Subject: Motorised camera trolley for rope lines

Hello,

Our crews film sport and events for broadcasters, and we build our own field kit. We need a motorised trolley that carries a camera along a rope, with a stabilised three-axis camera head under it. We would build 60 a year.

The line is our standard one: 8 mm braided polyester, up to 100 m long, pulled to as much as 3.1 kN. It is already strung when the trolley arrives, so the trolley must go on and off anywhere along it, by hand. It must carry 20 kg on a level line, take 15 kg up a 10 degree slope and reach 70 km/h. We own 22.2 V, 4.5 Ah battery packs and want to use two per trolley, with a drive of 3 kW.

The head takes cameras of up to 3.6 kg with the usual 1/4-20 UNC thread. It must pan without end at 200 degrees a second, tilt at 100 from straight down to 60 degrees up, and roll at 30 to hold the horizon through 20 degrees each way. Its mount must stand level on a 10 degree rope.

People stand underneath. If power or radio fails, the loaded trolley must not run away: under 1 m/s on a 10 degree slope. The head must not drop if a hand slips while fitting it, and we need somewhere to tie a safety strap. It works outdoors, in showers too.

With the head off, the trolley goes in a case measuring 850 x 400 x 200 mm inside. Ready to run with our usual 0.9 kg camera, everything should weigh no more than 13 kg, because one person lifts it overhead.

We are a small machine shop with one machinist and one fitter, and at this volume there is no money for moulds. Please aim for EUR 8,000 each, without the camera.

Regards,
Head of field equipment

The designer's answer:

**What the line asks of the drive**

The trolley with its packs comes to about 6.4 kg, so 26.4 kg moves with the full load. Taking 15 kg up 10 degrees needs 21.4 x 9.81 x sin 10° = 36 N. Speed asks for more. At 150 N the loaded trolley gains 150 / 26.4 = 5.7 m/s², so it needs 33 m to reach 19.4 m/s and 33 m to stop, which fits a 100 m line. I set 60 N lasting and 150 N peak. At full speed the peak is 150 x 19.4 = 2.9 kW.

**Grip from the rope, not from weight**

The simplest trolley drives one of its two carrying pulleys. Even with 20 kg aboard, that pulley bears only 130 N, and 150 N of drive would need a friction coefficient above 1.

Instead, two free pulleys run on top of the rope and a drive wheel between them pushes up from below. With the wheel's arm level, the rope bends 3.16 degrees on each side, so at 3.1 kN the wheel is pressed with 2 x 3,100 x sin 3.16° = 342 N. Friction of 0.44 then gives 150 N. Wound fully up, the wheel carries about 850 N. Each pulley then bears half of that and half the weight, 560 N.

The pulleys stand 656 mm apart. At full drive, with the centre of mass taken as 0.3 m below the rope, 150 x 0.3 / 0.656 = 69 N moves from one pulley to the other. At half the spacing it would be 137 N, more than the weight that each carries.

**Open from behind**

A closed pair of side plates would be stiffer, but the rope would have to be threaded through. So a 6 mm front plate carries everything, and a 3 mm rear plate, joined to it by seven spacers and the gate's post, stays above the rope, but for a small lobe that holds the rope sensor. With the wheel wound down, the rope enters from behind. A hinged gate then closes that side, locked by a thumb screw.

**The arm and its screw**

The motor sits on an arm 132 mm from its pivot, and an M6 screw lifts the arm's far end. At 850 N on the wheel the screw pushes with about 490 N. Its 4.8 mm core over 144 mm buckles at about 2.4 kN. Turning it takes roughly 0.2 x 490 x 0.006 = 0.6 N m, and less than half of that with the arm level. The grip is a 13 mm hexagon, for the hand or a spanner. The thread locks itself, but going from fully down to level takes 64 turns.

The wheel pushes well behind the arm's plate, so the pivot has a 50 mm sleeve with a plain bush at each end. The rear bush takes about 480 N.

**A wheel straight on the motor**

The rope runs at 46 mm radius, so 70 km/h means 4,040 rpm. A 100 rpm/V outrunner on two packs in series, 44.4 V, idles at 4,440 rpm. A belt would only add pulleys and bearings. The 150 N peak takes 6.9 N m, or 72 A at 0.0955 N m per ampere, under an 80 A fuse. Hub and tyre fit over the motor's bell and come off by four screws.

**Stopping**

The motor brakes into the packs. If they cannot accept the energy, a 1 ohm resistor takes over at 54 V: 54² / 1 = 2.9 kW. One stop from full speed with 20 kg is 5 kJ, which is its rating for one stop. Down 10 degrees with 15 kg it is 5.3 kJ before losses, so a higher rating must be chosen. If the gate drivers lose their supply, the motor's phases are shorted and the trolley only creeps. A mechanical brake would also hold it still, but adds weight and another mechanism to maintain, so I leave it out.

**Levelling the base**

The base hangs on a 14 mm hollow pin and swings 15 degrees each way. Under full drive, 20 kg with its centre 250 mm below the pin pulls with 20 x 5.7 x 0.25 = 28.5 N m. Two friction linings 54 mm from the pin hold this with about 650 N from the knob.

The head's collar goes up over a spigot, where a sprung pin snaps into its side, then turns 30 degrees and drops into pockets. It hangs there before the two lock screws go in. The pockets alone would let the head fall if a hand slipped ahead of the turn. With a 3.6 kg camera the head weighs about 8 kg. Its 80 N, at most 4 mm out from the pin's body, put 120 MPa on the 3 mm pin, against a yield of about 240. A slip lets the collar fall 0.6 mm first, which may bend the pin by up to 0.3 mm, but it still holds. To take the head off, the pin is pulled back by its knob. The entry slots have some play: with the collar at their far side, the pin rests on its rim and clicks in only within the first 3 degrees of the turn. So the hand must hold on until the click, and the pin's pockets must grow from 19 to 22 mm before the design is released. A slot in the base takes the safety strap.

**Three equal gimbal drives**

Endless pan needs either a slip ring or no lead across the joint. The head gets its own battery on the turning side, so no lead crosses.

All three axes use one frameless motor, 0.42 N m lasting and 0.87 N m peak, with the same shaft, back, cap and bearings. That serves the price and the single machinist. Balance does the holding: each millimetre that a 3.6 kg camera is off centre costs 0.035 N m, so the lasting torque covers 12 mm in roll or tilt. Sliding clamps set the balance. For pan, taking the turning inertia as 0.12 kg m², the peak torque reaches 200 degrees a second in about half a second.

The roll bearings see the worst load. Yoke, cage and camera, about 5.4 kg, hang roughly 0.19 m ahead of them, so a 2 g bounce gives 5.4 x 19.6 x 0.19 = 20 N m. With the bearings 26.5 mm apart, that is about 760 N on the rear one and 870 N on the front one.

**Making sixty a year**

Frame plates, links and clamps are 6061 aluminium, milled, with inside corners of 3.2 mm or more in the frame and 4.2 mm in the links' main pockets, so ordinary cutters reach them. Pins, spacers and pulleys are turned. Carbon tubes would be lighter, but sawn aluminium tube stays within 13 kg and costs less. The battery tray, hood and sensor box are printed in PA12, which needs no mould. The gimbal's flat covers are 1.5 mm sheet. Motors, bearings, wing levers, packs, sockets and standard fasteners are bought.

**Leads**

Battery leads enter the control box through a sealed duct. Three phase leads and a sensor lead loop from the box to the motor, with slack for the arm. In the gimbal, leads run through the 8 mm bores of the roll and tilt shafts. The camera lead hangs in a free loop of 230 mm, of which tilt uses 190 at most.

**Assembly and service**

The control box goes on the front plate first, then the drive arm, tension screw, gate and pulleys. The rear plate closes the frame. Boards and lid follow, then base and packs. The gimbal is built separately and fitted last.

**Check against the brief**

- Rope, fitting by hand: met; 64 turns of the screw are the price.
- 20 kg level, 15 kg up 10 degrees: met on force, 36 N against 60 N, if rolling drag, still to be measured, stays under 24 N. Tyre grip on a wet rope is to be tested.
- 70 km/h, 3 kW: to be tested. The motor has 10% speed in hand on 44.4 V, so sagging packs will cut force near the top. The force left at 4,040 rpm must be worked out.
- Two 22.2 V packs: met on voltage, 44.4 V in series. The buyer must be asked whether they fit 138 x 46 x 52 mm and give 72 A.
- Camera of 3.6 kg, 1/4-20 thread: the thread is met. The pan arm's roof, 8 mm thick at the balance slot, is estimated at 140 MPa in a 2 g bounce against a yield of 240; to be tested.
- Head ranges: met with the camera drawn. Pan is endless, tilt has 105 degrees up and 190 down against 60 and 90, and roll uses 25 each way against 20. Room for a 3.6 kg camera can't be checked without its size.
- Head speeds: to be tested in the wind of a full-speed run.
- Level mount: met, 15 degrees against 10.
- No runaway: missed while the wheel is wound down, as the trolley then rolls freely above people. The front plate must get a hand-set rope clamp before the design is released. Its jaws have yet to be worked out: they must hold 26.4 x 9.81 x sin 10° = 45 N on a wet rope without harming it, stay clear of the rope wherever the wheel lifts it, and let it in from behind. The model doesn't have this clamp. With the wheel up: estimated at 0.5 m/s with 20 kg on 15 degrees; to be tested, also with the radio lost, when the controller has to stop the drive. Nothing holds the trolley still, so packs are changed at the low end.
- Head safe while fitting: met once the sprung pin has clicked in, with the collar up or, until its pockets are lengthened, within the first 3 degrees of the turn; before the click only the safety strap, tied on first, can catch it. Place for the strap: met.
- Showers: to be tested. The gimbal bearings have only their own seals, and the parts list must still name sealed types.
- Case: met, 750 x 360 x 157 mm in 850 x 400 x 200 mm.
- Mass: budgeted at 10.2 kg. Adding up the aluminium links gives nearer 11.6 kg; to be weighed.
- Price: not costed. Aluminium tube, repeated drives and mould-free parts serve it. Before release, parts must be priced against EUR 8,000 and the shop's hours added up for 60 a year.

Two more weak spots remain. The trolley's stop button does not switch off the gimbal; whether it must is a question for the buyer. Under full rope load the wing's twist may take 1.45 mm of the rope sensor's 2.2 mm gap; the reader must be shown to work at the 0.75 mm left.

design.py (build123d, millimetres) builds the pieces and their assembly, and ends with product, the parts list, where each made piece names the folder of its shop programs. Its other words: bodies: what moves as one, the first standing still; joins: how the copies of a body hold; joints: a tree, each at 0 in the pose drawn; stops: copies that meet at the end of a range; loops: pins that close a linkage; couples: gears, screws, belts and cables; cables: drawn only; order: each copy with the way it comes from, and how far; show: about six seconds of the product at work; stands: false if it is held, hung or bolted down; mounted: what a wall, door or bench holds; bends: pressed aside as the other moves; carries: the load of its use; yearly: how many are made in a year; spec: the ratings, loads, sizes and flows of such a product; drives: what moves each axis; tools: tool points with their payload; tolerances: datums, sizes and fits that matter, by piece. Part 1 of 4:

FILE: design.py
"""Cable cam: a rope trolley with a three-axis camera gimbal. X runs along the rope, Y across it, Z up."""

import math

from build123d import *


# ---- Trolley. Places are (x, z) from the middle of the line through the pulley axles.
AXLE_HEIGHT = 601
PLATE, THIN_PLATE, SHEET = 6, 3, 1.5
CUTTER_R = 3.2  # inside corners of the plates
FRAME_Y = -30  # back of the front frame, from the rope's plane
FRAME_FACE = FRAME_Y - PLATE
REAR_Y = 22  # front of the rear plate
REAR_BACK = REAR_Y + THIN_PLATE
AXLE_X, TIP_R, BOSS_R = 328, 25, 21
WING_SLOPE = 14.5
WING_BOLT, PEAK_BOLT, WEB_BOLT, BRIDGE_BOLT = (233, 41), (164.5, 84), (137, 7), (88, 41)
ARM_PIVOT, CATCH, SLOPE_PIVOT = (-132, -70), (132, -70), (0, -189)
EAR, EAR_R, EAR_HOLE = (323, -29), 10, 7.5
EYE, EYE_R = (86, -175), 9.5
SLOPE_LOCK, SIGHT_HOLE = (-52, -173), 11
TIP_CORNER = TIP_R * math.tan(math.radians(45 - WING_SLOPE / 2))
WING_TOP = [(WING_BOLT[0], TIP_CORNER + (AXLE_X + TIP_R - WING_BOLT[0]) * math.tan(math.radians(WING_SLOPE))), (227, 57), (PEAK_BOLT[0], 108, 20), (98, 61)]
WING_WINDOW = [(329, 4, 9), (233, 31), (222, 37), (187, 65, 4), (177, 58, 6), (168, 56, 4), (150, 14), (152, 4), (183, -37, CUTTER_R)]
WEB_WINDOW = [(149, 70, 5), (131, 22), (139, -7), (162, -46, 6), (138, -53), (122, -53), (93, -64, 5), (89, -25, 150), (77, 16, CUTTER_R), (88, 24), (104, 40)]
SHIELD = [(-90, -98, 6), (-87, -118, 100), (-76, -156, 150), (-47, -208, 10), (47, -208, 14), (62, -182, 14), (84, -182), (90, -168), (77, -155, 12), (92, -98, 6)]
LEAD_SLOT, LEAD_SLOT_SIZE, DUCT_WALL, DUCT_COLLAR = (-67.5, 29.5), (10, 38), 1.2, 2  # through the front frame into the box
REAR_LEADS, REAR_LEADS_HOLE = (-65, 38), 20
BATTERY_LEAD, PHASE_LEAD, RESISTOR_LEAD, SENSOR_LEAD = 6.5, 5.5, 4, 4  # silicone wire of 10, 6 and 2.5 mm2, and six screened cores
SPACER_D, BOLT_HOLE = 14, 8.4

ROPE_D, GROOVE_R, GROOVE_FLARE = 8, 4.25, 20
ROPE_ENDS = [(-620, 17), (620, -25)]
PULLEY_R, PULLEY_W, PULLEY_ROOT = 47, 18, 38
PULLEY_HUB_R, PULLEY_DISH, PULLEY_RIM_R = 15, 35, 44
PULLEY_WINDOWS, PULLEY_WINDOW_R, PULLEY_WINDOW_W = 5, 25, 13
PULLEY_BEARING, PULLEY_SPACER, READER_LEAD = (8, 22, 7), 2.5, (-289, -22)
READER_GAP = 2.2  # room for the wing's twist under full rope load
READER_TRACK = (PULLEY_RIM_R, PULLEY_R - 0.5)  # the magnetic ring covers the flat of the pulley's rim
READER_AT, READER_ANGLE, READER_PITCH, READER_LOBE = sum(READER_TRACK) / 2, -55, 12, (-298, -42)

ARM_Y = FRAME_Y + 1  # front of the swing arm
ARM_REACH = -ARM_PIVOT[0]  # pivot to motor
ARM_RANGE = (-16, 12)
ARM_OUTLINE = [(0, -15), (45, -24, 30), (84, -47, 20), (167, -54, 20), (214, -32, 20), (232, -14), (226, -3), (220, 8, 10), (214, 45, 8), (182, 47, 6), (172, 63, 8), (66, 54, 15), (42, 22, 15), (0, 13)]
SLEEVE_L, SLEEVE_D, SLEEVE_PILOT, SLEEVE_FLANGE, SLEEVE_PCD = 50, 25, 24, 4, 34
ARM_BUSH, PIN_BUSH = (18, 20, 17, 26), (10, 12, 7, 18)  # bore, seat, length and flange
ARM_NUT = (230, -9)
GUIDE_R, GUIDE_ANGLES, GUIDE_SLOT, GUIDE_SLOT_W = 198, (-1.5, -8.5), (-25, 16), 11
PIN_PLAY, ARM_END_PLAY = 0.08, 0.2
SLOPE_PIN_D, SLOPE_COLLAR = 14, 20
SCREW_Y, THRUST_BEARING = -18, (6, 12, 4.5)  # plane of the tension screw
PIN_HEAD, TRUNNION_FLAT, GRIP_FLATS, GRIP_L, GRIP_SCREW, ROD_L, ROD_END = 13, 3.5, 13, 45, 15, 185, -24
MOTOR_D, MOTOR_L, MOTOR_SHAFT, MOTOR_PCD, BELL_PCD = 63, 74, 10, 44, 30  # outrunner of size 6374
SKIRT_BEARING, SKIRT_AT = (30, 42, 7), 11  # in the mouth of its bell, so that the tyre stands between two bearings
MOUNT_PITCH, MOUNT_EAR_R, MOUNT_EAR_T, MOUNT_R, MOUNT_H = 61, 8, 4, 34, 8
PHASE_HOLE, PHASE_HOLE_X, PHASE_WEB = 16, 25.5, (2, 3.5)  # seat of the phase leads' grommet
MOTOR_CAP_H, MOTOR_CAP_SCREWS, BEAK = 18, [(33, 17), (33, -17)], 56
HUB_D, TYRE_D, TYRE_W, TYRE_ROOT = 68, 98, 22, 42

GATE_Y, GATE_OPEN, GATE_RECESS, GATE_SHIM, GATE_SPRING = 17, 140, 1, 0.5, 0.8
FRONT_CHEEK_Y, CHEEK_Y = -21, 58  # fronts of the cheeks; the swing arm passes ahead of the front one
LINING = (6.2, 20, 2)  # friction washers of the slope clamp
BASE_W, BASE_Z, BASE_FLOOR, BASE_H, BASE_SCREW = 84, -216, 8, 22, (33, 16)
SLOPE_RANGE = 15
CHEEK_WINDOW = (0, -135)

BOX_W, BOX_H, BOX_WALL, BOX_FLOOR = 152, 37, 3, 4  # depth and walls
BOX_TOP, BOX_SHOULDER, BOX_HIP, BOX_FOOT, BOX_ARCH = 68.5, 63, 4, (42, -9), -3
LID_SCREWS = [(-71, 57), (71, 57), (-41.5, -2), (41.5, -2)]
BOX_SCREWS = [(x, z) for x in (-55, 55) for z in (18, 44)]
BOX_LEADS, BOX_SENSOR_LEAD = [(17, 16), (23.5, 28), (30, 16)], (42, 27)  # height, and distance from the frame
LEAD_HOLE, SENSOR_HOLE = 9, 8  # they pass the lugs and the plugs
GASKET_T, GASKET_GAP, LID_STOP, BOX_DRAINS = 1.5, 1, 6.5, (32, 51)
BUTTON, LAMP, AERIAL_H, AERIAL_STUD = (0, 32), (57, 52), 28, 6
BOARD_Z, BOARD_W, INVERTER_L, CONTROLLER_L = 32, 56, 124, 88
BOARD_HOLES = [(x, y) for x in (-40, 40) for y in (-24, 24)]
PAD_T, INVERTER_T, BOARD_T, STANDOFF_L = 1, 2, 1.6, 15
BRIDGES, PHASE_TERMINAL, PHASE_LUG_TURNS = (-30, 0, 30), (9.5, -10.5), (22, -20, 0)
INLETS = {"DUMP": (-56.5, -11), "VBAT": (-56.5, 0), "GND": (-56.5, 11)}  # terminals of the braking resistor and the packs
TERMINAL, LUG_T, LUG_L = (7, 6), 1.2, 17
TERMINAL_PIN, TERMINAL_PIN_PITCH, TERMINAL_PIN_HOLE = (1.1, 1.8), 5.87, 1.85  # the pins end inside the board
LINK_AT, LINK_TOP_AT = (57, 14.5), (40.6, 8.3)  # the lead between the boards loops round the controller's edge
SENSOR_AT, READER_PLUG_AT, BUTTON_AT, LAMP_AT, AERIAL_AT = (38, -12), (-38, -8), (22, -22), (26, 22), (-4, 19.5)
LAMP_PLUG_PITCH = 1.25  # three-way JST GH, with the lamp's wires in its outer ways
RESISTOR, RESISTOR_AT, RESISTOR_PITCH = (66, 48, 24), (0, 34), (35, 37)

PACK, PACK_AT, PACK_TILT = (138, 46, 52), (216, -5.5), 6
STRAP_W, STRAP_T = 20, 1.5
OUTER_STRAP, INNER_STRAP = (57, 38), (-36, 56)  # along the pack from its middle, and height of the upper seat
SOCKET_AT, SOCKET_PITCH, FUSE_AT, FUSE_PITCH = (117, 44), 30, (0, 35), 74

# ---- Gimbal. Places are (u, v, z) from the pan axis at the base's underside: u along the tilt axis, v backward.
PAN_POSE = 25
PAN_FACE, ROLL_FACE, TILT_FACE = -45, 139, 121  # output faces of the three drives
LENS_Z, CAGE_V, YOKE_U = -268, -65, -21  # the yoke is set off to balance the tilt drive
ROLL_RANGE, TILT_RANGE = (-110, 110), (-105, 190)
MOUNT_D, MOUNT_PCD, MOUNT_PILOT, SPIGOT_D, SPIGOT_Z, LOCK_Z = 57, 49, 40, 36, -20, -27
SPIGOT_POCKET, BAYONET_PIN, BAYONET_R, BAYONET_FLOOR, BAYONET_TURN, BAYONET_DROP = 7.5, (4, 12), 14.5, 11.3, 30, 0.4
COLLAR_CATCH_ANGLE, COLLAR_CATCH_R, COLLAR_CATCH_SCREW, COLLAR_BEVEL = 22, (29.5, 39.5), (34.5, 7), 3  # the sprung pin beside the collar

# The drive that all three axes share
BARREL_D, BARREL_L, BACK_END, CAP_END = 60, 34, 41, 48.5
STATOR_D, STATOR_AT, STATOR_L, STATOR_BORE, WINDING, ROTOR_BORE, AIR_GAP = 50, 12, 14, 35, 4, 26, 0.6
FRONT_BEARING, REAR_BEARING, FRONT_BEARING_AT, REAR_BEARING_AT = (20, 32, 7), (17, 26, 5), 1.5, 29
BACK_WEB = 37
SHAFT_OUT, SHAFT_END, SHAFT_BORE, SHAFT_PCD = -3, 41, 8, 14  # the bore passes a six-way JST SH plug
BARREL_PCD = 54.8
STOP_R, STOP_D, STOP_OUT, LUG_R = 21, 5, 3.5, 23.5
ROLL_STOP, TILT_STOP = 180, 222.5
MAGNET, SENSOR_R, ENCODER_SOCKET = (10, 18, 4), 12.7, (11.4, 11.6)  # 40 mT or more at the sensor, all round
ENCODER_D, ENCODER_BORE, ENCODER_FLAT, ENCODER_T, ENCODER_HOLES, NYLON_T = 46, 20, 15, 1, [(0, 18), (0, -18)], 0.5
JOINT_R, BEAM_WALL = 6.5, 2  # blend from a barrel into its beam
RUN = 0.3  # room between a beam's end and the drive's back

PAN_ARM_W, PAN_ARM_L, PAN_ARM_TOP = 36, 243, 11
PAN_ROOT_L, PAN_ROOT_STEP = 97, 1.5  # the beam is stouter next to its barrel
PAN_COVER_END, PAN_COVER_SCREWS = 146, [(x, y) for x in (42, 138) for y in (-14, 14)]
PAN_LEAD_X, PAN_LUG, TRAY_SCREWS, TRAY_SCREW_AT, TRAY_RECESS = 62, 44, (-12, 12), 25.5, 3
PAN_GUIDE_V, PAN_LOCK_V, PAN_SLIDE = 181, 197, (-8, 31)  # the spine slides back to balance a camera of 3.6 kg
PAN_GUIDE, PAN_SHIM, PAN_SPACER = (6, 30), 0.2, 5
PAN_ROOF = 8  # round the balance slot, where spine, cage and camera hang
HEAD_W, HEAD_L, HEAD_H, HEAD_FLOOR = 56, 55.5, 44, 14
SPINE_W, SPINE_L, SPINE_FRONT, SPINE_BACK = 48, 168, 17.5, 44
SPINE_SCREWS = [(y, z) for y in (-13, 13) for z in (23, 38)]
SPINE_COVER_SCREWS = [(x, y) for x in (45, 162) for y in (-20, 20)]
SPINE_LEAD, SPINE_KNOB = 31, (144, 34)
GIMBAL_BOARD, GIMBAL_BOARD_AT, GIMBAL_BOARD_HOLES = ((-42, 35), 40), 129, [(x, y) for x in (-38, 17) for y in (-16, 16)]
MOTOR_SOCKETS, SUPPLY_SOCKET = {"pan": (-27.5, -12), "roll": (-27.5, 0), "tilt": (-27.5, 12)}, (-37.3, 7.2)
GIMBAL_SOCKETS = {"pan": (-6, 16.2), "roll": (6, 16.2), "tilt": (-6, -16.2), "inertial": (6, -16.2), "camera": (24.4, -16.2)}
GIMBAL_RADIO, GIMBAL_AERIAL_AT, HOOD_H, HOOD_WALL = (21.4, 0), 144, 21, 2
BATTERY, BATTERY_AT, BATTERY_EAR = (40, 142, 43), (-50, -82), (26.5, 10)
CONTACT, CONTACT_AT = (16, 10, 10), -27

YOKE_V, YOKE_TUBE, YOKE_TUBE_L, YOKE_H = 82, (25, 1), 216, 34  # tube
YOKE_REACH = YOKE_V - CAGE_V
YOKE_DOWEL, ARM_DOWEL_Z, SADDLE_DOWEL_U, IDLER_FACE = (3, 8), -23, 13.7, 3
YOKE_SOCKET = [(YOKE_REACH + 16, -33), (YOKE_REACH - 16, -33)]
MOTOR_ARM_PLAN = [(20, 27), (20, 45), (108, 45, 20), (YOKE_REACH + 16, -8, 10), *YOKE_SOCKET, (YOKE_REACH - 16, -5, 8), (98, 27, 12)]
MOTOR_ARM_CHANNEL, MOTOR_ARM_SCREWS = [(28, 38.5), (103, 38.5), (149, -6), (149, -11)], [(50, 31), (132, 0)]
IDLER_ARM_PLAN = [(0, IDLER_FACE), (0, 16), (112, 16, 20), (YOKE_REACH + 16, -14, 10), *YOKE_SOCKET, (YOKE_REACH - 16, -12, 8), (108, IDLER_FACE, 12)]
IDLER_ARM_CHANNEL, IDLER_ARM_SCREWS = [(28, 10), (110, 10), (149, -12)], [(18, 9.5), (135, -17)]
MOTOR_ARM_POCKET = [(56, 29.2, 4.2), (99, 29.2, 14), (124, 5, 4.2), (135, 16, 4.2), (107, 42.75, 17), (56, 42.75, 4.2)]
CHANNEL_W, LEAD_OUT_X = 8.5, 92
IDLER_BEARING, IDLER_BEARING_AT = (12, 24, 6), 8

UPRIGHT_U, UPRIGHT, UPRIGHT_TOP, UPRIGHT_END = 102, (15, 1.5), -156, -379
UPRIGHT_PINS, UPRIGHT_PIN_Z, UPRIGHT_PIN_SEAT = (-4.5, 4.5), 12, 10.5  # two screws fix each upright in its tilt clamp
CROSS_TUBE, CROSS_TUBE_L, TICKS, TICK_PITCH = (12, 1.5), 216, 23, 5
TOP_TUBE_Z, TOP_TUBE_OFF, TOP_LEVER = -178, 16, (16.5, -18)
LOW_TUBE_Z, LOW_TUBE_OFF, LOW_CLAMP_W, LOW_STUD_V = -346, 27, 22, 13.5
SHOE_U = -64
CAMERA_LEAD = 2.5
SLIT, GLUE = 1.5, 0.05
CAMERA_U, CAMERA_V, CAMERA_FOOT, CAMERA_SCREW_V = 16, -69, -306, -48
SLED_W, SLED_LEG, SLED_V, SLED_TOP, SLED_DECK, SLED_FOOT = 62, 8, (-107, -25), -308, -327, -364
SLED_LEVER_Z, SLED_LOCK_V, LOCK_STUD, PLATE_SCREW = -358, -80, 10, (8, 13, 30)  # the plate's thumb screw: stud, head and its length
CAMERA_PLATE, CAMERA_PLATE_V, PLATE_FLANGE, PLATE_NECK = (50, 110, 11), -48, 5.8, 44
PLATE_POCKET_U, CATCH_V, CATCH_THREAD, CATCH_TRAVEL = 14.5, -72, 9.5, 4  # the safety pin stands in either pocket of the plate
SENSOR_BOX, SENSOR_BOX_V, SENSOR_SCREWS = (68, 57, 13.5), -57.5, [(u, v) for u in (-27, 27) for v in (-17, 7)]
SENSOR_BOARD, SENSOR_HOLES, SENSOR_POST, SENSOR_SOCKET, SENSOR_LEAD_V = (34, 26), [(-13, 0), (13, 0)], 7, (0, 9.5), 20
FOOT_D, FOOT_H = 19, 6

# ---- Standard fasteners, by thread: pitch, clearance hole, and (across, high) of heads
PITCH = {2: 0.4, 2.5: 0.45, 3: 0.5, 4: 0.7, 5: 0.8, 6: 1, 8: 1.25}
CLEAR = {2.5: 2.9, 3: 3.4, 4: 4.5, 5: 5.5, 6: 6.6, 8: BOLT_HOLE}
CAP_HEAD = {2.5: (4.5, 2.5), 3: (5.5, 3), 4: (7, 4), 5: (8.5, 5), 8: (13, 8)}
BUTTON_HEAD = {2.5: (4.7, 1.4), 3: (5.7, 1.65), 4: (7.6, 2.2), 5: (9.5, 2.75), 6: (10.5, 3.3), 8: (14, 4.4)}
SUNK_HEAD = 2.24  # ISO 10642, in thread diameters
LEAD_IN, SHAFT_PRESS, BORE_PRESS, PIN_PRESS = 0.4, 0.01, 0.01, 0.03  # bearings sit on k5 shafts and in K7 bores; more would take their play

UP, DOWN, PLUS_X, MINUS_X, PLUS_Y, MINUS_Y = (0, 0, 1), (0, 0, -1), (1, 0, 0), (-1, 0, 0), (0, 1, 0), (0, -1, 0)
CUT, KEEP = Mode.SUBTRACT, Mode.INTERSECT
STANDING = (Align.CENTER, Align.CENTER, Align.MIN)
HANGING = (Align.CENTER, Align.CENTER, Align.MAX)
HOLE_TABLE = []  # for the machinist: kind, spots, way, size and depth of each hole


# ---- Sketching and drilling aids
def polar(r, angle, centre=(0, 0)):
    return centre[0] + r * math.cos(math.radians(angle)), centre[1] + r * math.sin(math.radians(angle))


def ring_of(pcd, count=4, start=45):
    return [polar(pcd / 2, start + k * 360 / count) for k in range(count)]


def left(points):
    return [(-p[0], *p[1:]) for p in points]


def both(*points):
    return [*points, *left(points)]


def level(points, z):
    return [(p[0], p[1], z) for p in points]


def minus(a, b):
    return a[0] - b[0], a[1] - b[1]


def outline(points):
    """A face from its corners, (x, y) or (x, y, radius)."""
    corners = []
    for before, point, after in zip(points[-1:] + points[:-1], points, points[1:] + points[:1]):
        p = Vector(*point[:2])
        a, b = (Vector(*before[:2]) - p).normalized(), (Vector(*after[:2]) - p).normalized()
        half, r = math.radians(a.get_angle(b)) / 2, point[2] if len(point) > 2 else 0
        corners.append((p + a * (r / math.tan(half)), p + (a + b).normalized() * (r / math.sin(half) - r), p + b * (r / math.tan(half))) if r else (p,))
    edges = []
    for corner, after in zip(corners, corners[1:] + corners[:1]):
        if len(corner) == 3:
            edges.append(Edge.make_three_point_arc(*corner))
        if (after[0] - corner[-1]).length > 1e-6:
            edges.append(Edge.make_line(corner[-1], after[0]))
    face = Face(Wire(edges))
    return face if face.normal_at().Z > 0 else -face


def blended(sketch, radius, inside_only=False):
    """The sketch with its sharp corners rounded, as the cutter leaves them."""
    face, sharp = sketch.face(), []
    for vertex in face.vertices():
        p = Vector(vertex)
        ways = [e.tangent_at(0) if (e @ 0 - p).length < 1e-5 else -e.tangent_at(1) for e in face.edges() if min((e @ 0 - p).length, (e @ 1 - p).length) < 1e-5]
        if len(ways) == 2 and ways[0].get_angle(ways[1]) < 178 and not (inside_only and face.is_inside(p + (ways[0] + ways[1]).normalized() * 0.05)):
            sharp.append(vertex)
    return face.fillet_2d(radius, sharp)


def arc_slot(centre, r, angles, width, mode=CUT):
    SlotArc(Edge.make_three_point_arc(*(polar(r, a, centre) for a in (angles[0], sum(angles) / 2, angles[1]))), width, mode=mode)


def discs(points, r, mode=Mode.ADD):
    with Locations(*points):
        Circle(r, mode=mode)


def rect(x, y, r=0):
    return outline([(x[0], y[0], r), (x[1], y[0], r), (x[1], y[1], r), (x[0], y[1], r)])


def about(size, middle=0):
    return middle - size / 2, middle + size / 2


def slab(face, span, plane=Plane.XY, mode=Mode.ADD):
    """Extrudes a face between two heights over a plane. Plane.YZ runs along x, Plane.ZX along y."""
    extrude(plane.offset(span[0]) * face, amount=span[1] - span[0], dir=plane.z_dir, mode=mode)


def turned(profile, mode=Mode.ADD):
    """Revolves a half section (r, z) about Z."""
    revolve(Plane.XZ * outline(profile), Axis.Z, mode=mode)


def mouths(spots, way):
    return Locations(*(Plane(spot, z_dir=-Vector(way)).location for spot in spots))


def hole(kind, spots, way, size, depth, d, mouth=0):
    """Cuts holes of diameter d, with a 90 degree mouth if given, and enters them in the hole table."""
    HOLE_TABLE.append((kind, spots, way, size, depth))
    with mouths(spots, way):
        Cylinder(d / 2, depth, align=HANGING, mode=CUT)
        if mouth:
            Cone(d / 2, mouth / 2, (mouth - d) / 2, align=HANGING, mode=CUT)
        if kind == "tap":
            Cylinder(tap_drill(size) / 2, depth + 2 * PITCH[size], align=HANGING, mode=CUT)


def tap_drill(m):
    return round((m - PITCH[m]) * 20) / 20


def drill(spots, way, d, depth):
    hole("drill", spots, way, d, depth, d)


def seat(spots, way, d, depth):
    """A reamed or bored hole with its lead-in."""
    hole("seat", spots, way, d, depth, d, d + 2 * LEAD_IN)


def ream(spots, way, d, depth):
    """A pin hole in a thin wall, without a lead-in."""
    hole("ream", spots, way, d, depth, d)


def tap(spots, way, m, depth):
    """A blind thread, drilled two pitches deeper."""
    hole("tap", spots, way, m, depth, m)


def tap_through(spots, way, m, depth):
    hole("tap through", spots, way, m, depth, m)


def sunk(spots, way, m, depth):
    """A hole for a countersunk screw."""
    hole("sunk", spots, way, m, depth, CLEAR[m], SUNK_HEAD * m)


def on_pack(along, up):
    """A place on the right wing, measured outward along its pack and up from the pack's middle."""
    return polar(up, 90 - PACK_TILT, polar(along, -PACK_TILT, PACK_AT))


def groove(root, rim):
    """Half section of a rope groove, from one rim over the root to the other."""
    tilt = math.radians(GROOVE_FLARE)
    apex = root + GROOVE_R - GROOVE_R / math.sin(tilt)
    half = (rim - apex) * math.tan(tilt)
    return [(rim, -half), (apex, 0, GROOVE_R), (rim, half)]


FRAME_BOLTS = [*both(WING_BOLT, PEAK_BOLT, BRIDGE_BOLT), *left([WEB_BOLT])]
AXLES = [(-AXLE_X, 0), (AXLE_X, 0)]
MOTOR_AT = (0, ARM_PIVOT[1])
MOUNT_EARS = [(x * MOUNT_PITCH / 2, y * MOUNT_PITCH / 2) for x in (-1, 1) for y in (-1, 1)]
GUIDES = [polar(GUIDE_R, a) for a in GUIDE_ANGLES]
READER = polar(READER_AT, READER_ANGLE, AXLES[0])
READER_SCREWS = [polar(k * READER_PITCH / 2, READER_ANGLE + 90, READER) for k in (-1, 1)]
SOCKET_SCREWS = both(*((SOCKET_AT[0] + k * SOCKET_PITCH / 2, SOCKET_AT[1]) for k in (-1, 1)))
FUSE_SCREWS = both((FUSE_PITCH / 2, FUSE_AT[1]))
RESISTOR_HOLES = [(x, y) for x in about(RESISTOR_PITCH[0]) for y in about(RESISTOR_PITCH[1])]
RESISTOR_SCREWS = [(RESISTOR_AT[0] + x, RESISTOR_AT[1] + y) for x, y in RESISTOR_HOLES]
PHASE_TERMINALS = [(x + PHASE_TERMINAL[0], PHASE_TERMINAL[1]) for x in BRIDGES]
TERMINAL_SPOTS, TERMINAL_PINS = [*PHASE_TERMINALS, *INLETS.values()], [(x, y) for x in about(TERMINAL_PIN_PITCH) for y in about(TERMINAL_PIN_PITCH)]
LUG_REACH = INLETS["VBAT"][0] - LEAD_SLOT[0]
DUCT_LEADS = {"reader": (14.5, SENSOR_LEAD), **{net: (BOARD_Z + y, RESISTOR_LEAD if net == "DUMP" else BATTERY_LEAD) for net, (_, y) in INLETS.items()}}  # height and size
NUT_AT = (ARM_PIVOT[0] + ARM_NUT[0], ARM_PIVOT[1] + ARM_NUT[1])
SCREW_ANGLE = math.degrees(math.atan2(*minus(NUT_AT, EYE)))  # from upright
LOCK_R, LOCK_ANGLE = math.dist(SLOPE_LOCK, SLOPE_PIVOT), math.degrees(math.atan2(*minus(SLOPE_LOCK, SLOPE_PIVOT)[::-1]))
GATE_R, GATE_ANGLE = math.dist(CATCH, WEB_BOLT), math.degrees(math.atan2(*minus(CATCH, WEB_BOLT)[::-1]))
CHEEK_SCREWS = both((BASE_SCREW[0], BASE_Z + BASE_SCREW[1] - SLOPE_PIVOT[1]))
BASE_Y = (FRONT_CHEEK_Y + PLATE, CHEEK_Y)
SLEEVE_SCREWS = ring_of(SLEEVE_PCD)
COLLAR_CATCH_SCREWS = [polar(k * COLLAR_CATCH_SCREW[1], COLLAR_CATCH_ANGLE + 90, polar(COLLAR_CATCH_SCREW[0], COLLAR_CATCH_ANGLE)) for k in (-1, 1)]
SHAFT_SCREWS, BARREL_SCREWS = ring_of(SHAFT_PCD), ring_of(BARREL_PCD)
STOP_HALF = math.degrees(math.asin(STOP_D / 2 / STOP_R))
BEARINGS_END = PULLEY_SPACER / 2 + PULLEY_BEARING[2]
PULLEY_WEB = PULLEY_W / 2 - (PULLEY_RIM_R - PULLEY_DISH) * math.tan(math.radians(30))


# ---- Trolley: frame. Plates lie on z = 0 with their front up.
def make_front_frame():
    tip = AXLE_X + TIP_R
    wing = [(EAR[0], -31), (EAR[0], -TIP_R), (tip, -TIP_R, TIP_R), (tip, TIP_CORNER, TIP_R), *WING_TOP]
    edge = MOUNT_PITCH / 2 + MOUNT_EAR_R
    ends = [polar(along, angle, polar(side * edge, angle + 90, ARM_PIVOT)) for angle, side, order in ((ARM_RANGE[0], -1, 1), (ARM_RANGE[1], 1, -1)) for along in (40, 200)[::order]]
    with BuildPart() as frame:
        with BuildSketch(mode=Mode.PRIVATE) as motor_window:  # its ends stop the motor mount's ears
            add(outline(ends))
            discs([ARM_PIVOT], 175, KEEP)
            discs([ARM_PIVOT], 95, CUT)
        with BuildSketch(mode=Mode.PRIVATE) as plate:
            add(outline([*wing, *left(wing)[::-1], *SHIELD]))
            for window in (WING_WINDOW, WEB_WINDOW):
                add([outline(window), outline(left(window))], mode=CUT)
            discs(both(WING_BOLT, WEB_BOLT, BRIDGE_BOLT, CATCH), BOSS_R)
            discs(both(EAR), EAR_R)
            discs([EYE], EYE_R)
            discs([SLOPE_PIVOT], TIP_R)
        with BuildSketch():
            add(blended(plate.sketch, CUTTER_R))
            add(blended(motor_window.sketch, 10), mode=CUT)
            arc_slot(ARM_PIVOT, GUIDE_R, GUIDE_SLOT, GUIDE_SLOT_W)
            with Locations(LEAD_SLOT):
                SlotOverall(*LEAD_SLOT_SIZE[::-1], rotation=90, mode=CUT)
        extrude(amount=PLATE)
        drill(level([*FRAME_BOLTS, *AXLES, WEB_BOLT, CATCH, ARM_PIVOT, SLOPE_PIVOT], PLATE), DOWN, BOLT_HOLE, PLATE)
        drill(level(both(EAR), PLATE), DOWN, EAR_HOLE, PLATE)
        drill(level(left([SLOPE_LOCK]), PLATE), DOWN, SIGHT_HOLE, PLATE)
        tap_through(level([SLOPE_LOCK], PLATE), DOWN, 6, PLATE)  # for the slope knob
        seat(level([EYE], 0), UP, PIN_BUSH[1] - BORE_PRESS, PLATE)
        sunk(level(BOX_SCREWS, 0), UP, 4, PLATE)
    return frame.part


def make_rear_plate():
    low, end = -PACK[1] / 2, 80
    wing = [(120, 6), (WEB_BOLT[0], -10), (*on_pack(-58, low), 8), (*on_pack(end, low), 4), (*on_pack(end, OUTER_STRAP[1]), 6), (*on_pack(42, OUTER_STRAP[1]), CUTTER_R), (258, 43, 4), *WING_TOP]
    with BuildPart() as rear:
        with BuildSketch(mode=Mode.PRIVATE) as plate:
            add(outline([*wing, *left(wing)[::-1]]))
            discs(both(WING_BOLT, WEB_BOLT, BRIDGE_BOLT), BOSS_R)
            discs([READER_LOBE], 14)
        with BuildSketch():
            add(blended(plate.sketch, CUTTER_R))
            for side in (-1, 1):
                x, y = on_pack(INNER_STRAP[0], INNER_STRAP[1] + 3.5)
                with Locations((side * x, y)):
                    SlotOverall(STRAP_W + 7, 7, rotation=-side * PACK_TILT, mode=CUT)
            discs([REAR_LEADS], REAR_LEADS_HOLE / 2, CUT)
        extrude(amount=THIN_PLATE)
        drill(level(FRAME_BOLTS, THIN_PLATE), DOWN, BOLT_HOLE, THIN_PLATE)
        drill(level([WEB_BOLT], THIN_PLATE), DOWN, CLEAR[6], THIN_PLATE)
        drill(level(both((206, 25), (202, -2)), THIN_PLATE), DOWN, CLEAR[4], THIN_PLATE)  # for cable ties
        drill(level(READER_SCREWS, THIN_PLATE), DOWN, CLEAR[3], THIN_PLATE)
        drill(level([READER_LEAD], THIN_PLATE), DOWN, SENSOR_HOLE, THIN_PLATE)
        tap_through(level(SOCKET_SCREWS + FUSE_SCREWS + RESISTOR_SCREWS, THIN_PLATE), DOWN, 3, THIN_PLATE)
    return rear.part


def sleeve(bore, d, length, edge=0.3):
    return [(bore / 2, 0), (d / 2 - edge, 0), (d / 2, edge), (d / 2, length - edge), (d / 2 - edge, length), (bore / 2, length)]


def make_frame_spacer():
    with BuildPart() as spacer:
        turned(sleeve(BOLT_HOLE, SPACER_D, REAR_Y - FRAME_Y))
    return spacer.part


def make_gate_post():
    shoulder, length = GATE_Y - FRAME_Y - GATE_SPRING - 2 * GATE_SHIM, REAR_Y - FRAME_Y
    with BuildPart() as post:
        turned([*sleeve(0, SPACER_D, shoulder)[:-1], (4.95, shoulder), (4.95, length - LEAD_IN), (4.95 - LEAD_IN, length), (0, length)])
        tap([(0, 0, 0)], UP, 8, 13)
        tap([(0, 0, length)], DOWN, 6, 12)
    return post.part


def make_catch_post():
    length = GATE_Y - FRAME_Y
    with BuildPart() as post:
        turned(sleeve(0, SPACER_D, length))
        tap([(0, 0, 0)], UP, 8, 13)
        tap([(0, 0, length)], DOWN, 6, 12)
    return post.part


def make_gate():
    """Shuts the rope in behind the drive wheel. Its hook slides under a thumb screw, whose collar then drops into a recess. A wave washer keeps it where it is put."""
    with BuildPart() as gate:
        with BuildSketch():
            add(outline([(12, 12, 11), (-14, 12, 11), (-24, -20, 30), (-22, -60, 20), (-15, -68, 4), (-15, -88, 4), (6, -88, 8), (6, -66, 10), (0, -58, 10), (1, -22, 20), (12, -8, 10)]))
            arc_slot((0, 0), GATE_R, (GATE_ANGLE - 20, GATE_ANGLE + math.degrees(-0.3 / GATE_R)), CLEAR[6])
        extrude(amount=THIN_PLATE)
        drill([(0, 0, 0)], UP, 10.1, THIN_PLATE)
        with BuildSketch():
            discs([minus(CATCH, WEB_BOLT)], 6.2)
        extrude(amount=GATE_RECESS, mode=CUT)
    return gate.part


def duct_slot(grow, span, mode=Mode.ADD):
    with BuildSketch(mode=Mode.PRIVATE) as slot:
        SlotOverall(LEAD_SLOT_SIZE[1] + 2 * grow, LEAD_SLOT_SIZE[0] + 2 * grow, rotation=90)
    slab(slot.face(), span, mode=mode)


def make_lead_duct():
    """Lines the slot through the frame and the box's floor. It is bedded in sealant, with its collar on the frame's back."""
    span = (-PLATE - BOX_FLOOR, DUCT_COLLAR)
    with BuildPart() as duct:
        duct_slot(-0.2, span)
        duct_slot(1.5, (0, DUCT_COLLAR))
        duct_slot(-0.2 - DUCT_WALL, span, CUT)
    return duct.part


# ---- Trolley: pulleys
def make_pulley():
    half = PULLEY_W / 2
    rib, bore = PULLEY_SPACER / 2, (PULLEY_BEARING[1] - BORE_PRESS) / 2
    with BuildPart() as pulley:
        turned([(bore, rib), (9.5, rib), (9.5, -rib), (bore, -rib), (bore, LEAD_IN - half), (bore + LEAD_IN, -half), (PULLEY_R - 0.5, -half), (PULLEY_R, 0.5 - half), *groove(PULLEY_ROOT, PULLEY_R),
                (PULLEY_R, half - 0.5), (PULLEY_R - 0.5, half), (bore + LEAD_IN, half), (bore, half - LEAD_IN)])  # a 608 bearing on each side of the rib
        for side in (-1, 1):
            turned([(PULLEY_HUB_R, side * half), (PULLEY_HUB_R, side * PULLEY_WEB), (PULLEY_DISH, side * PULLEY_WEB), (PULLEY_RIM_R, side * half)], CUT)
        with BuildSketch():
            for k in range(PULLEY_WINDOWS):
                arc_slot((0, 0), PULLEY_WINDOW_R, about(28, k * 360 / PULLEY_WINDOWS), PULLEY_WINDOW_W, Mode.ADD)
        extrude(amount=half, both=True, mode=CUT)
    return pulley.part


def make_pulley_axle():
    collar, end = -FRAME_Y - BEARINGS_END, -FRAME_Y + 22
    with BuildPart() as axle:
        turned([(0, 0), (7.7, 0), (8, 0.3), (8, collar - 3), (6, collar - 1), (6, collar), (4, collar), (4, end - 0.8), (3.2, end), (0, end)])
        tap([(0, 0, 0)], UP, 8, 13)
    return axle.part


def make_pulley_spacer():
    with BuildPart() as spacer:
        turned(sleeve(8.1, 12, PULLEY_SPACER, 0.2))
    return spacer.part


def make_arm_pin():
    """A hollow pin, drawn against the front frame by a frame bolt."""
    r, head, shoulder, end = (ARM_BUSH[0] - PIN_PLAY) / 2, ARM_BUSH[3] / 2, SLEEVE_L + 2 + ARM_END_PLAY, REAR_BACK - FRAME_Y
    with BuildPart() as pin:
        turned([(BOLT_HOLE / 2, 0), (r - LEAD_IN, 0), (r, LEAD_IN), (r, shoulder), (head, shoulder), (head, end - 0.5), (head - 0.5, end), (BOLT_HOLE / 2, end)])
    return pin.part


def make_slope_pin():
    """A hollow pin, drawn against the front frame by a bolt right through it."""
    r, collar, shoulder, end = (SLOPE_PIN_D - PIN_PLAY) / 2, SLOPE_COLLAR / 2, FRONT_CHEEK_Y - FRAME_Y, CHEEK_Y + THIN_PLATE + ARM_END_PLAY - FRAME_Y
    with BuildPart() as pin:
        turned([(BOLT_HOLE / 2, 0), (collar - 0.3, 0), (collar, 0.3), (collar, shoulder), (r, shoulder), (r, end - LEAD_IN), (r - LEAD_IN, end), (BOLT_HOLE / 2, end)])
    return pin.part


def make_slope_spacer():
    with BuildPart() as spacer:
        turned(sleeve(LINING[0], LINING[1], FRONT_CHEEK_Y - FRAME_Y - LINING[2]))
    return spacer.part


# ---- Trolley: swing arm and drive wheel. The arm's origin is its pivot.
def make_swing_arm():
    with BuildPart() as arm:
        with BuildSketch(mode=Mode.PRIVATE) as plate:
            add(outline(ARM_OUTLINE))
            Circle(BOSS_R)
            discs([ARM_NUT], 12)
        with BuildSketch():
            add(blended(plate.sketch, CUTTER_R))
            discs([(ARM_REACH, 0)], MOTOR_D / 2 + 1, CUT)
        extrude(amount=PLATE)
        seat([(0, 0, 0)], UP, SLEEVE_PILOT, PLATE)
        seat(level([ARM_NUT], 0), UP, PIN_BUSH[1] - BORE_PRESS, PLATE)
        tap_through(level(SLEEVE_SCREWS, PLATE), DOWN, 4, PLATE)
        tap_through([(ARM_REACH + x, y, PLATE) for x, y in MOUNT_EARS], DOWN, 6, PLATE)
        tap_through(level(GUIDES, PLATE), DOWN, 5, PLATE)
    return arm.part


def make_arm_sleeve():
    """The arm's long bearing, with a bush in each end. Its origin is on the arm's front."""
    bore, pilot, r, back = (ARM_BUSH[1] - BORE_PRESS) / 2, SLEEVE_PILOT / 2 - 0.02, SLEEVE_D / 2, PLATE + SLEEVE_FLANGE
    with BuildPart() as hub:
        turned([(bore, LEAD_IN), (bore + LEAD_IN, 0), (pilot - LEAD_IN, 0), (pilot, LEAD_IN), (pilot, PLATE), (BOSS_R, PLATE), (BOSS_R, back), (r, back), (r, SLEEVE_L - 0.3), (r - 0.3, SLEEVE_L),
                (bore + LEAD_IN, SLEEVE_L), (bore, SLEEVE_L - LEAD_IN)])
        drill(level(SLEEVE_SCREWS, PLATE), UP, CLEAR[4], SLEEVE_FLANGE)
    return hub.part


def make_motor_mount():
    with BuildPart() as mount:
        with BuildSketch(mode=Mode.PRIVATE) as boss:
            Circle(MOUNT_R)
            add(rect((15, MOTOR_CAP_SCREWS[0][0] + 5), about(2 * MOTOR_CAP_SCREWS[0][1] + 10), 5))
        with BuildSketch(mode=Mode.PRIVATE) as cross:
            add(boss.sketch)
            for angle in (45, -45):
                SlotCenterToCenter(MOUNT_PITCH * math.sqrt(2), 2 * MOUNT_EAR_R, rotation=angle)
        extrude(blended(cross.sketch, 2.2, True), amount=MOUNT_EAR_T)
        extrude(blended(boss.sketch, 2.2, True), amount=MOUNT_H)
        with Locations((PHASE_HOLE_X, 0, 0)):
            for d, span in ((PHASE_HOLE, PHASE_WEB), (PHASE_HOLE + 5.5, (0, PHASE_WEB[0])), (PHASE_HOLE + 5.5, (PHASE_WEB[1], MOUNT_H))):
                with Locations((0, 0, span[0])):
                    Cylinder(d / 2, span[1] - span[0], align=STANDING, mode=CUT)
        drill([(0, 0, MOUNT_H)], DOWN, 13, MOUNT_H)
        drill(level(MOUNT_EARS, MOUNT_EAR_T), DOWN, CLEAR[6], MOUNT_EAR_T)
        sunk(level(ring_of(MOTOR_PCD), MOUNT_H), DOWN, 4, MOUNT_H)
        tap_through(level(MOTOR_CAP_SCREWS, MOUNT_H), DOWN, 3, MOUNT_H)
        tap_through(level(ENCODER_HOLES, MOUNT_H), DOWN, 2.5, MOUNT_H)
    return mount.part


def make_motor_cap():
    with BuildPart() as cap:
        with BuildSketch(mode=Mode.PRIVATE) as skin:
            Circle(MOUNT_R - 0.5)
            add(outline([(15, -22), (36, -23, 4), (BEAK, -6, 2), (BEAK, 6, 2), (36, 23, 4), (15, 22)]))
        extrude(blended(skin.sketch, CUTTER_R, True), amount=MOTOR_CAP_H)
        with BuildSketch(mode=Mode.PRIVATE) as room:
            Circle(MOUNT_R - 3)
            add(outline([(15, -11), (42, -11, 8), (49, -5.7, 8), (BEAK + 8, -5.7), (BEAK + 8, 5.7), (49, 5.7, 8), (42, 11, 8), (15, 11)]))
        extrude(blended(room.sketch, 2), amount=MOTOR_CAP_H - 2.5, mode=CUT)
        drill(level(MOTOR_CAP_SCREWS, MOTOR_CAP_H), DOWN, CLEAR[3], MOTOR_CAP_H)
    return cap.part


def make_wheel_hub():
    """A cup over the motor's bell; it comes off with its tyre by four screws. The rope's plane is z = 0."""
    mouth, floor, r, bore = -TYRE_W / 2, ARM_Y + MOTOR_L, HUB_D / 2, MOTOR_D / 2 + 0.05
    with BuildPart() as hub:
        turned([(bore + LEAD_IN, mouth), (r - LEAD_IN, mouth), (r, mouth + LEAD_IN), (r, -mouth), (r + 3, -mouth), (r + 3, 2 - mouth), (r - 1, 6 - mouth), (r - 1, floor + 3),
                (r - 2, floor + 4), (6, floor + 4), (6, floor), (bore, floor), (bore, mouth + LEAD_IN)])
        sunk(level(ring_of(BELL_PCD), floor + 4), DOWN, 4, 4)
    return hub.part


def make_tyre():
    half, rim = TYRE_W / 2, TYRE_D / 2
    with BuildPart() as tyre:
        turned([(HUB_D / 2 + GLUE, -half), (rim - 1, -half), (rim, 1 - half), *groove(TYRE_ROOT, rim), (rim, half - 1), (rim - 1, half), (HUB_D / 2 + GLUE, half)])
    return tyre.part


# ---- Trolley: tension screw. It runs along y in the trunnion and the barrel nut.
def make_trunnion():
    r, head, cross, end = PIN_BUSH[0] / 2 - 0.025, PIN_HEAD / 2, SCREW_Y - FRAME_FACE, SCREW_Y - FRAME_FACE + 8
    clip = PIN_BUSH[2] + 0.1
    with BuildPart() as pin:
        turned([(0, -1.5), (head - 0.4, -1.5), (head, -1.1), (head, 0), (r, 0), (r, clip), (4.8, clip), (4.8, clip + 1.1), (r, clip + 1.1),  # groove for DIN 471 10 x 1
                (r, end - 0.5), (r - 0.5, end), (0, end)])
        for side in (-1, 1):
            slab(rect(about(12), about(3, side * (TRUNNION_FLAT + 1.5))), (cross - 7, end), mode=CUT)
        drill([(0, TRUNNION_FLAT, cross)], MINUS_Y, 6.1, 2 * TRUNNION_FLAT)
    return pin.part


def make_barrel_nut():
    r, head, cross = PIN_BUSH[0] / 2 - 0.025, PIN_HEAD / 2, SCREW_Y - ARM_Y
    with BuildPart() as nut:
        turned([(0, -0.6), (head, -0.6), (head, 0), (r, 0), (r, cross + 6.5), (r - 0.5, cross + 7), (0, cross + 7)])
        tap_through([(0, PIN_BUSH[0] / 2, cross)], MINUS_Y, 6, PIN_BUSH[0])
    return nut.part


def make_tension_grip():
    """A hexagon for the hand, or for the frame nuts' 13 mm spanner."""
    r, flat = GRIP_FLATS / math.sqrt(3), GRIP_FLATS / 2
    neck, waist = 5.5, (GRIP_L - 9, GRIP_L - 7)
    with BuildPart() as grip:
        with BuildSketch():
            RegularPolygon(r, 6)
        extrude(amount=GRIP_L)
        turned([(0, 0), (neck, 0), (neck, 10), (r + 1, 13), (r + 1, waist[0]), (neck, waist[0]), (neck, waist[1]), (r + 1, waist[1]), (r + 1, GRIP_L - 2.5), (flat - 0.5, GRIP_L), (0, GRIP_L)], KEEP)
        tap([(0, 0, 0)], UP, 6, 21)
        tap_through([(0, -flat, GRIP_SCREW)], PLUS_Y, 3, flat - 2)
    return grip.part


# ---- Trolley: base. The cheeks' origin is the slope pivot.
def make_front_cheek():
    foot = BASE_Z + BASE_FLOOR - SLOPE_PIVOT[1]
    with BuildPart() as cheek:
        with BuildSketch():
            add(outline([(-BASE_W / 2, foot, 6), (BASE_W / 2, foot, 6), (56, 2, 6), (54, 14, 4), (-18, 16, 12), (-42, 43, 8), (-60, 30, 25), (-67, 2, 25), (-57, -15, 14)]))
            arc_slot((0, 0), LOCK_R, about(2 * SLOPE_RANGE - math.degrees(0.6 / LOCK_R), LOCK_ANGLE), CLEAR[6])  # its ends stop the base
        extrude(amount=PLATE)
        seat([(0, 0, PLATE)], DOWN, SLOPE_PIN_D, PLATE)
        sunk(level(CHEEK_SCREWS, PLATE), DOWN, 5, PLATE)
    return cheek.part


def make_rear_cheek():
    window, foot = minus(CHEEK_WINDOW, SLOPE_PIVOT), BASE_Z - SLOPE_PIVOT[1]
    side = [(BASE_W / 2, foot), (BASE_W / 2, foot + 9, CUTTER_R), (57, 0, 15), (68, 40, 40), (66, 84, 12)]
    with BuildPart() as cheek:
        with BuildSketch():
            add(outline([*side, *left(side)[::-1]]))
            arc_slot(window, 19.5, (150, 470), 12)
            discs([window], 7, CUT)
            discs(both((52, 19)), 5.5, CUT)
        extrude(amount=THIN_PLATE)
        seat([(0, 0, 0)], UP, SLOPE_PIN_D, THIN_PLATE)
        drill(level(CHEEK_SCREWS, THIN_PLATE), DOWN, CLEAR[5], THIN_PLATE)
    return cheek.part


def make_base():
    with BuildPart() as base:
        slab(rect(about(BASE_W), (ARM_Y, CHEEK_Y)), (0, BASE_FLOOR))
        for x in (-BASE_SCREW[0], BASE_SCREW[0]):
            for y, way in ((BASE_Y[0], PLUS_Y), (BASE_Y[1], MINUS_Y)):
                slab(rect(about(BASE_W - 2 * BASE_SCREW[0], x), about(16, y + 8 * way[1])), (0, BASE_H))
                tap([(x, y, BASE_SCREW[1])], way, 5, 11.5)
        slab(rect(about(64), (28, 38), 4.5), (0, BASE_FLOOR), mode=CUT)  # for a safety strap
        seat([(0, 0, 0)], UP, MOUNT_PILOT, BASE_FLOOR - 3)  # blind, so that no rain reaches the gimbal
        tap_through(level(ring_of(MOUNT_PCD), 0), UP, 4, BASE_FLOOR)
        drill(level(COLLAR_CATCH_SCREWS, BASE_FLOOR), DOWN, CLEAR[4], BASE_FLOOR)
    return base.part


# ---- Trolley: control box
def box_outline(inset=0):
    w, flat = BOX_W / 2 - inset, 9
    side = [(20, BOX_ARCH + inset, 60), (BOX_FOOT[0], BOX_FOOT[1] + inset, 6), (w, BOX_HIP + inset * 0.7, 5), (w, BOX_SHOULDER - inset, 5.5), (flat + 26, BOX_TOP - inset, 380)]
    return outline([*side, *left(side)[::-1]])


def box_room():
    with BuildSketch(mode=Mode.PRIVATE) as room:
        add(box_outline(BOX_WALL))
        discs(LID_SCREWS, 5.2, CUT)
        discs([(0, BOX_TOP + AERIAL_STUD - 0.5)], 2 * AERIAL_STUD, CUT)
    return blended(room.sketch, 4.2)


def make_control_box():
    """The inverter lies on an insulating pad on its flat floor. Four stops on the rim set the squeeze of the lid's gasket."""
    rim = BOX_H - GASKET_GAP
    with BuildPart() as box:
        slab(box_outline(), (0, rim))
        slab(box_room(), (BOX_FLOOR, rim), mode=CUT)
        with Locations(*level(LID_SCREWS, rim)):
            Cylinder(LID_STOP / 2, GASKET_GAP, align=STANDING)
        tap_through([(x, BOARD_Z + y, 0) for x, y in BOARD_HOLES], UP, 3, BOX_FLOOR)
        tap_through(level(BOX_SCREWS, 0), UP, 4, BOX_FLOOR)
        with BuildSketch():
            with Locations(LEAD_SLOT):
                SlotOverall(*LEAD_SLOT_SIZE[::-1], rotation=90)
        extrude(amount=BOX_FLOOR, mode=CUT)
        tap(level(LID_SCREWS, BOX_H), DOWN, 4, 9)
        drill([(BOX_W / 2, *p) for p in BOX_LEADS], MINUS_X, LEAD_HOLE, BOX_WALL)
        drill([(BOX_W / 2, *BOX_SENSOR_LEAD)], MINUS_X, SENSOR_HOLE, BOX_WALL)
        drill(both(*((x, BOX_FOOT[1], BOX_H / 2) for x in BOX_DRAINS)), PLUS_Y, 2, 11)  # drains
        tap_through([(0, BOX_TOP, AERIAL_H)], MINUS_Y, 6, AERIAL_STUD + 1)  # for the aerial
    return box.part


def make_lid_gasket():
    with BuildPart() as gasket:
        slab(box_outline(), (0, GASKET_T))
        slab(box_room(), (0, GASKET_T), mode=CUT)
        drill(level(LID_SCREWS, 0), UP, LID_STOP + 0.1, GASKET_T)
    return gasket.part


def make_box_lid():
    with BuildPart() as lid:
        slab(box_outline(), (0, THIN_PLATE))
        drill(level(LID_SCREWS, THIN_PLATE), DOWN, CLEAR[4], THIN_PLATE)
        drill(level([BUTTON], THIN_PLATE), DOWN, 10.1, THIN_PLATE)
        drill(level([LAMP], THIN_PLATE), DOWN, 8.1, THIN_PLATE)
    return lid.part


def flat_board(face, thickness, holes, d):
    with BuildPart() as board:
        slab(face, (0, thickness))
        drill(level(holes, thickness), DOWN, d, thickness)
    return board.part


def make_thermal_pad():
    """It covers the inverter's whole underside, but for the four spacers, which stand on bare laminate."""
    return flat_board(rect(about(INVERTER_L - 0.2), about(BOARD_W + 1), 2), PAD_T, BOARD_HOLES, 6.2)


def make_inverter_board():
    with BuildPart() as board:
        slab(rect(about(INVERTER_L), about(BOARD_W), 2), (0, INVERTER_T))
        drill(level(BOARD_HOLES, INVERTER_T), DOWN, 3.2, INVERTER_T)
        drill([(x + dx, y + dy, INVERTER_T) for x, y in TERMINAL_SPOTS for dx, dy in TERMINAL_PINS], DOWN, TERMINAL_PIN_HOLE, INVERTER_T)
    return board.part

def make_controller_board():
    return flat_board(rect(about(CONTROLLER_L), about(BOARD_W), 2), BOARD_T, BOARD_HOLES, 3.2)


def make_gimbal_board():
    return flat_board(rect(GIMBAL_BOARD[0], about(GIMBAL_BOARD[1]), 2), BOARD_T, GIMBAL_BOARD_HOLES, 2.7)


def make_inertial_board():
    return flat_board(rect(about(SENSOR_BOARD[0]), about(SENSOR_BOARD[1]), 2), BOARD_T, SENSOR_HOLES, 2.7)


def make_encoder_board():
    with BuildSketch() as face:
        Circle(ENCODER_D / 2)
        add(rect((ENCODER_FLAT, ENCODER_D), about(ENCODER_D)), mode=CUT)
        Circle(ENCODER_BORE / 2, mode=CUT)
    return flat_board(face.face(), ENCODER_T, ENCODER_HOLES, 2.7)


# ---- Gimbal: quick release
def make_mount_spigot():
    """The collar's two pins go up its bayonet slots, turn, and drop into pockets. The gimbal then hangs, with its lock screws' holes in line."""
    r, end, half = SPIGOT_D / 2 - 0.03, SPIGOT_Z - 14, BAYONET_PIN[0] / 2 + 0.3
    ledge, entry = LOCK_Z - BAYONET_PIN[0] / 2 - 0.05, about(6.5, -8.45)
    with BuildPart() as spigot:
        turned([(17, 2), (MOUNT_PILOT / 2 - 0.43, 2), (MOUNT_PILOT / 2 - 0.03, 1.6), (MOUNT_PILOT / 2 - 0.03, 0), (MOUNT_D / 2, 0), (MOUNT_D / 2, SPIGOT_Z + 0.6), (MOUNT_D / 2 - 0.6, SPIGOT_Z),
                (r, SPIGOT_Z), (r, end + 1), (r - 1, end), (10.5, end), (10.5, end + 2.5), (8, end + 2.5), (8, SPIGOT_Z + 3), (17, SPIGOT_Z + 3)])
        with BuildSketch(Plane.XY.offset(SPIGOT_Z)):
            with PolarLocations(MOUNT_PCD / 2 + 5, 4, 45):
                SlotCenterToCenter(10, 8)
        extrude(amount=SPIGOT_POCKET, mode=CUT)
        drill(level(ring_of(MOUNT_PCD), 0), DOWN, CLEAR[4], -SPIGOT_Z - SPIGOT_POCKET)
        with BuildSketch(mode=Mode.PRIVATE) as slot:
            add(outline([(entry[0], end - 1), (entry[0], ledge + 2 * half, 2.2), (half, ledge + 2 * half, 2.2), (half, ledge + half - BAYONET_DROP), (0, ledge), (entry[1], ledge), (entry[1], end - 1)]))
            discs([(0, ledge + half - BAYONET_DROP)], half)
        for side in (-1, 1):
            slab(slot.face(), (BAYONET_FLOOR, SPIGOT_D / 2), Plane((0, 0, 0), x_dir=(0, side, 0), z_dir=(side, 0, 0)), CUT)
            tap_through([(0, side * SPIGOT_D / 2, LOCK_Z)], (0, -side, 0), 5, 11)
    return spigot.part


def make_mount_collar():
    r, end, floor, pilot = MOUNT_D / 2, PAN_FACE + 1, SPIGOT_Z - 15, PAN_FACE - SHAFT_OUT
    bore = (FRONT_BEARING[0] + GLUE) / 2
    with BuildPart() as collar:
        turned([(SPIGOT_D / 2, floor), (SPIGOT_D / 2, SPIGOT_Z - 1), (SPIGOT_D / 2 + 1, SPIGOT_Z), (r - COLLAR_BEVEL, SPIGOT_Z), (r, SPIGOT_Z - COLLAR_BEVEL), (r, end + 0.6), (r - 0.6, end),
                (bore + LEAD_IN, end), (bore, end + LEAD_IN), (bore, pilot), (0, pilot), (0, floor)])
        drill(level(SHAFT_SCREWS, floor), DOWN, CLEAR[3], floor - pilot)
        for side in (-1, 1):
            drill([(0, side * r, LOCK_Z)], (0, -side, 0), 12, 1.5)
            drill([(0, side * r, LOCK_Z)], (0, -side, 0), 6, r - SPIGOT_D / 2 + 1)
            seat([(side * r, 0, LOCK_Z)], (-side, 0, 0), BAYONET_PIN[0] - PIN_PRESS, r - SPIGOT_D / 2 + 1)
        drill([(-r, 0, floor + 1.2)], PLUS_X, 2, r - SPIGOT_D / 2 + 1)  # drain
        for half_turn in (0, 180):  # pockets for the sprung pin, either way round, as long as the bayonet's turn
            middle = COLLAR_CATCH_ANGLE + BAYONET_TURN / 2 + half_turn
            slab(rect(about(19), about(4.2), 2), (24.5, r + 1), Plane((0, 0, LOCK_Z), x_dir=(*polar(1, middle + 90), 0), z_dir=(*polar(1, middle), 0)), CUT)
    return collar.part


def make_catch_block():
    """Holds the sprung pin beside the collar, whose bevel pushes the pin back on the way up. Its x points outward from the pan axis."""
    with BuildPart() as holder:
        slab(rect(COLLAR_CATCH_R, about(22), 2), (LOCK_Z - 6, 0))
        tap_through([(COLLAR_CATCH_R[1], 0, LOCK_Z)], MINUS_X, 6, COLLAR_CATCH_R[1] - COLLAR_CATCH_R[0])
        tap([(COLLAR_CATCH_SCREW[0], k * COLLAR_CATCH_SCREW[1], 0) for k in (-1, 1)], DOWN, 4, 9)
    return holder.part


def make_lock_screw():
    with BuildPart() as screw:
        turned([(0, 6), (5, 6), (5.5, 5.5), (5.5, 0), (2.5, 0), (2.5, -15.5), (2, -16), (0, -16)])
        slab(rect(about(2), about(12)), (4, 6), mode=CUT)  # coin slot
    return screw.part


# ---- Gimbal: the shared drive
def barrel_bores():
    """Seats for the front bearing and the stator, and threads for the drive's back."""
    seat([(0, 0, BARREL_L)], DOWN, STATOR_D + GLUE, BARREL_L - STATOR_AT)
    drill([(0, 0, STATOR_AT)], DOWN, STATOR_D - 1.6, STATOR_AT - 7)
    seat([(0, 0, 7)], DOWN, FRONT_BEARING[1] - BORE_PRESS, 7 - FRONT_BEARING_AT)
    drill([(0, 0, 7)], DOWN, 28, 7)
    tap(level(BARREL_SCREWS, BARREL_L), DOWN, 2.5, 8.2)


def barrel_with(*beams):
    """The outline of a barrel that blends into its beams."""
    with BuildSketch() as plan:
        Circle(BARREL_D / 2)
        add(list(beams))
    return blended(plan.sketch, JOINT_R, True)


def beside_back(beam):
    """The part of a beam that stands beside the drive's back."""
    with BuildSketch() as plan:
        add(beam)
        Circle(BARREL_D / 2 + RUN, mode=CUT)
    return plan.face()


def hollow(span, width, screws):
    """The room in a beam, with a boss on its wall for each cover screw."""
    half, side = width / 2 - BEAM_WALL, []
    for x, y in sorted((x, y - 3.2) for x, y in screws if y > 0 and x < span[1]):
        side += [(x - 2 - half + y, half, 4.2), (x - 2, y, 2)] if side else [(span[0], y, 4.2)]
        side += [(x + 2, y, 2), (x + 2 + half - y, half, 4.2)]
    side.append((span[1], half, 4.2))
    return outline([*side, *[(x, -y, r) for x, y, r in side[::-1]]])


def make_drive_shaft():
    front, rear, rotor = (FRONT_BEARING[0] + SHAFT_PRESS) / 2, (REAR_BEARING[0] + SHAFT_PRESS) / 2, ROTOR_BORE / 2 - 0.015
    step, rotor_at, magnet = FRONT_BEARING_AT + FRONT_BEARING[2], STATOR_AT - 2, SHAFT_END - MAGNET[2]
    rotor_end = rotor_at + STATOR_L + 4
    with BuildPart() as shaft:
        turned([(SHAFT_BORE / 2, SHAFT_OUT), (front - LEAD_IN, SHAFT_OUT), (front, SHAFT_OUT + LEAD_IN), (front, step), (11.5, step), (11.5, step + 0.5), (14, step + 0.5), (14, rotor_at),
                (rotor, rotor_at), (rotor, rotor_end - LEAD_IN), (rotor - LEAD_IN, rotor_end), (9.7, rotor_end), (9.7, REAR_BEARING_AT), (rear, REAR_BEARING_AT), (rear, magnet - LEAD_IN), (rear - LEAD_IN, magnet),
                (4.98, magnet), (4.98, SHAFT_END - 0.3), (4.68, SHAFT_END), (SHAFT_BORE / 2, SHAFT_END)])
        tap(level(SHAFT_SCREWS, SHAFT_OUT), UP, 3, 8.5)
    return shaft.part
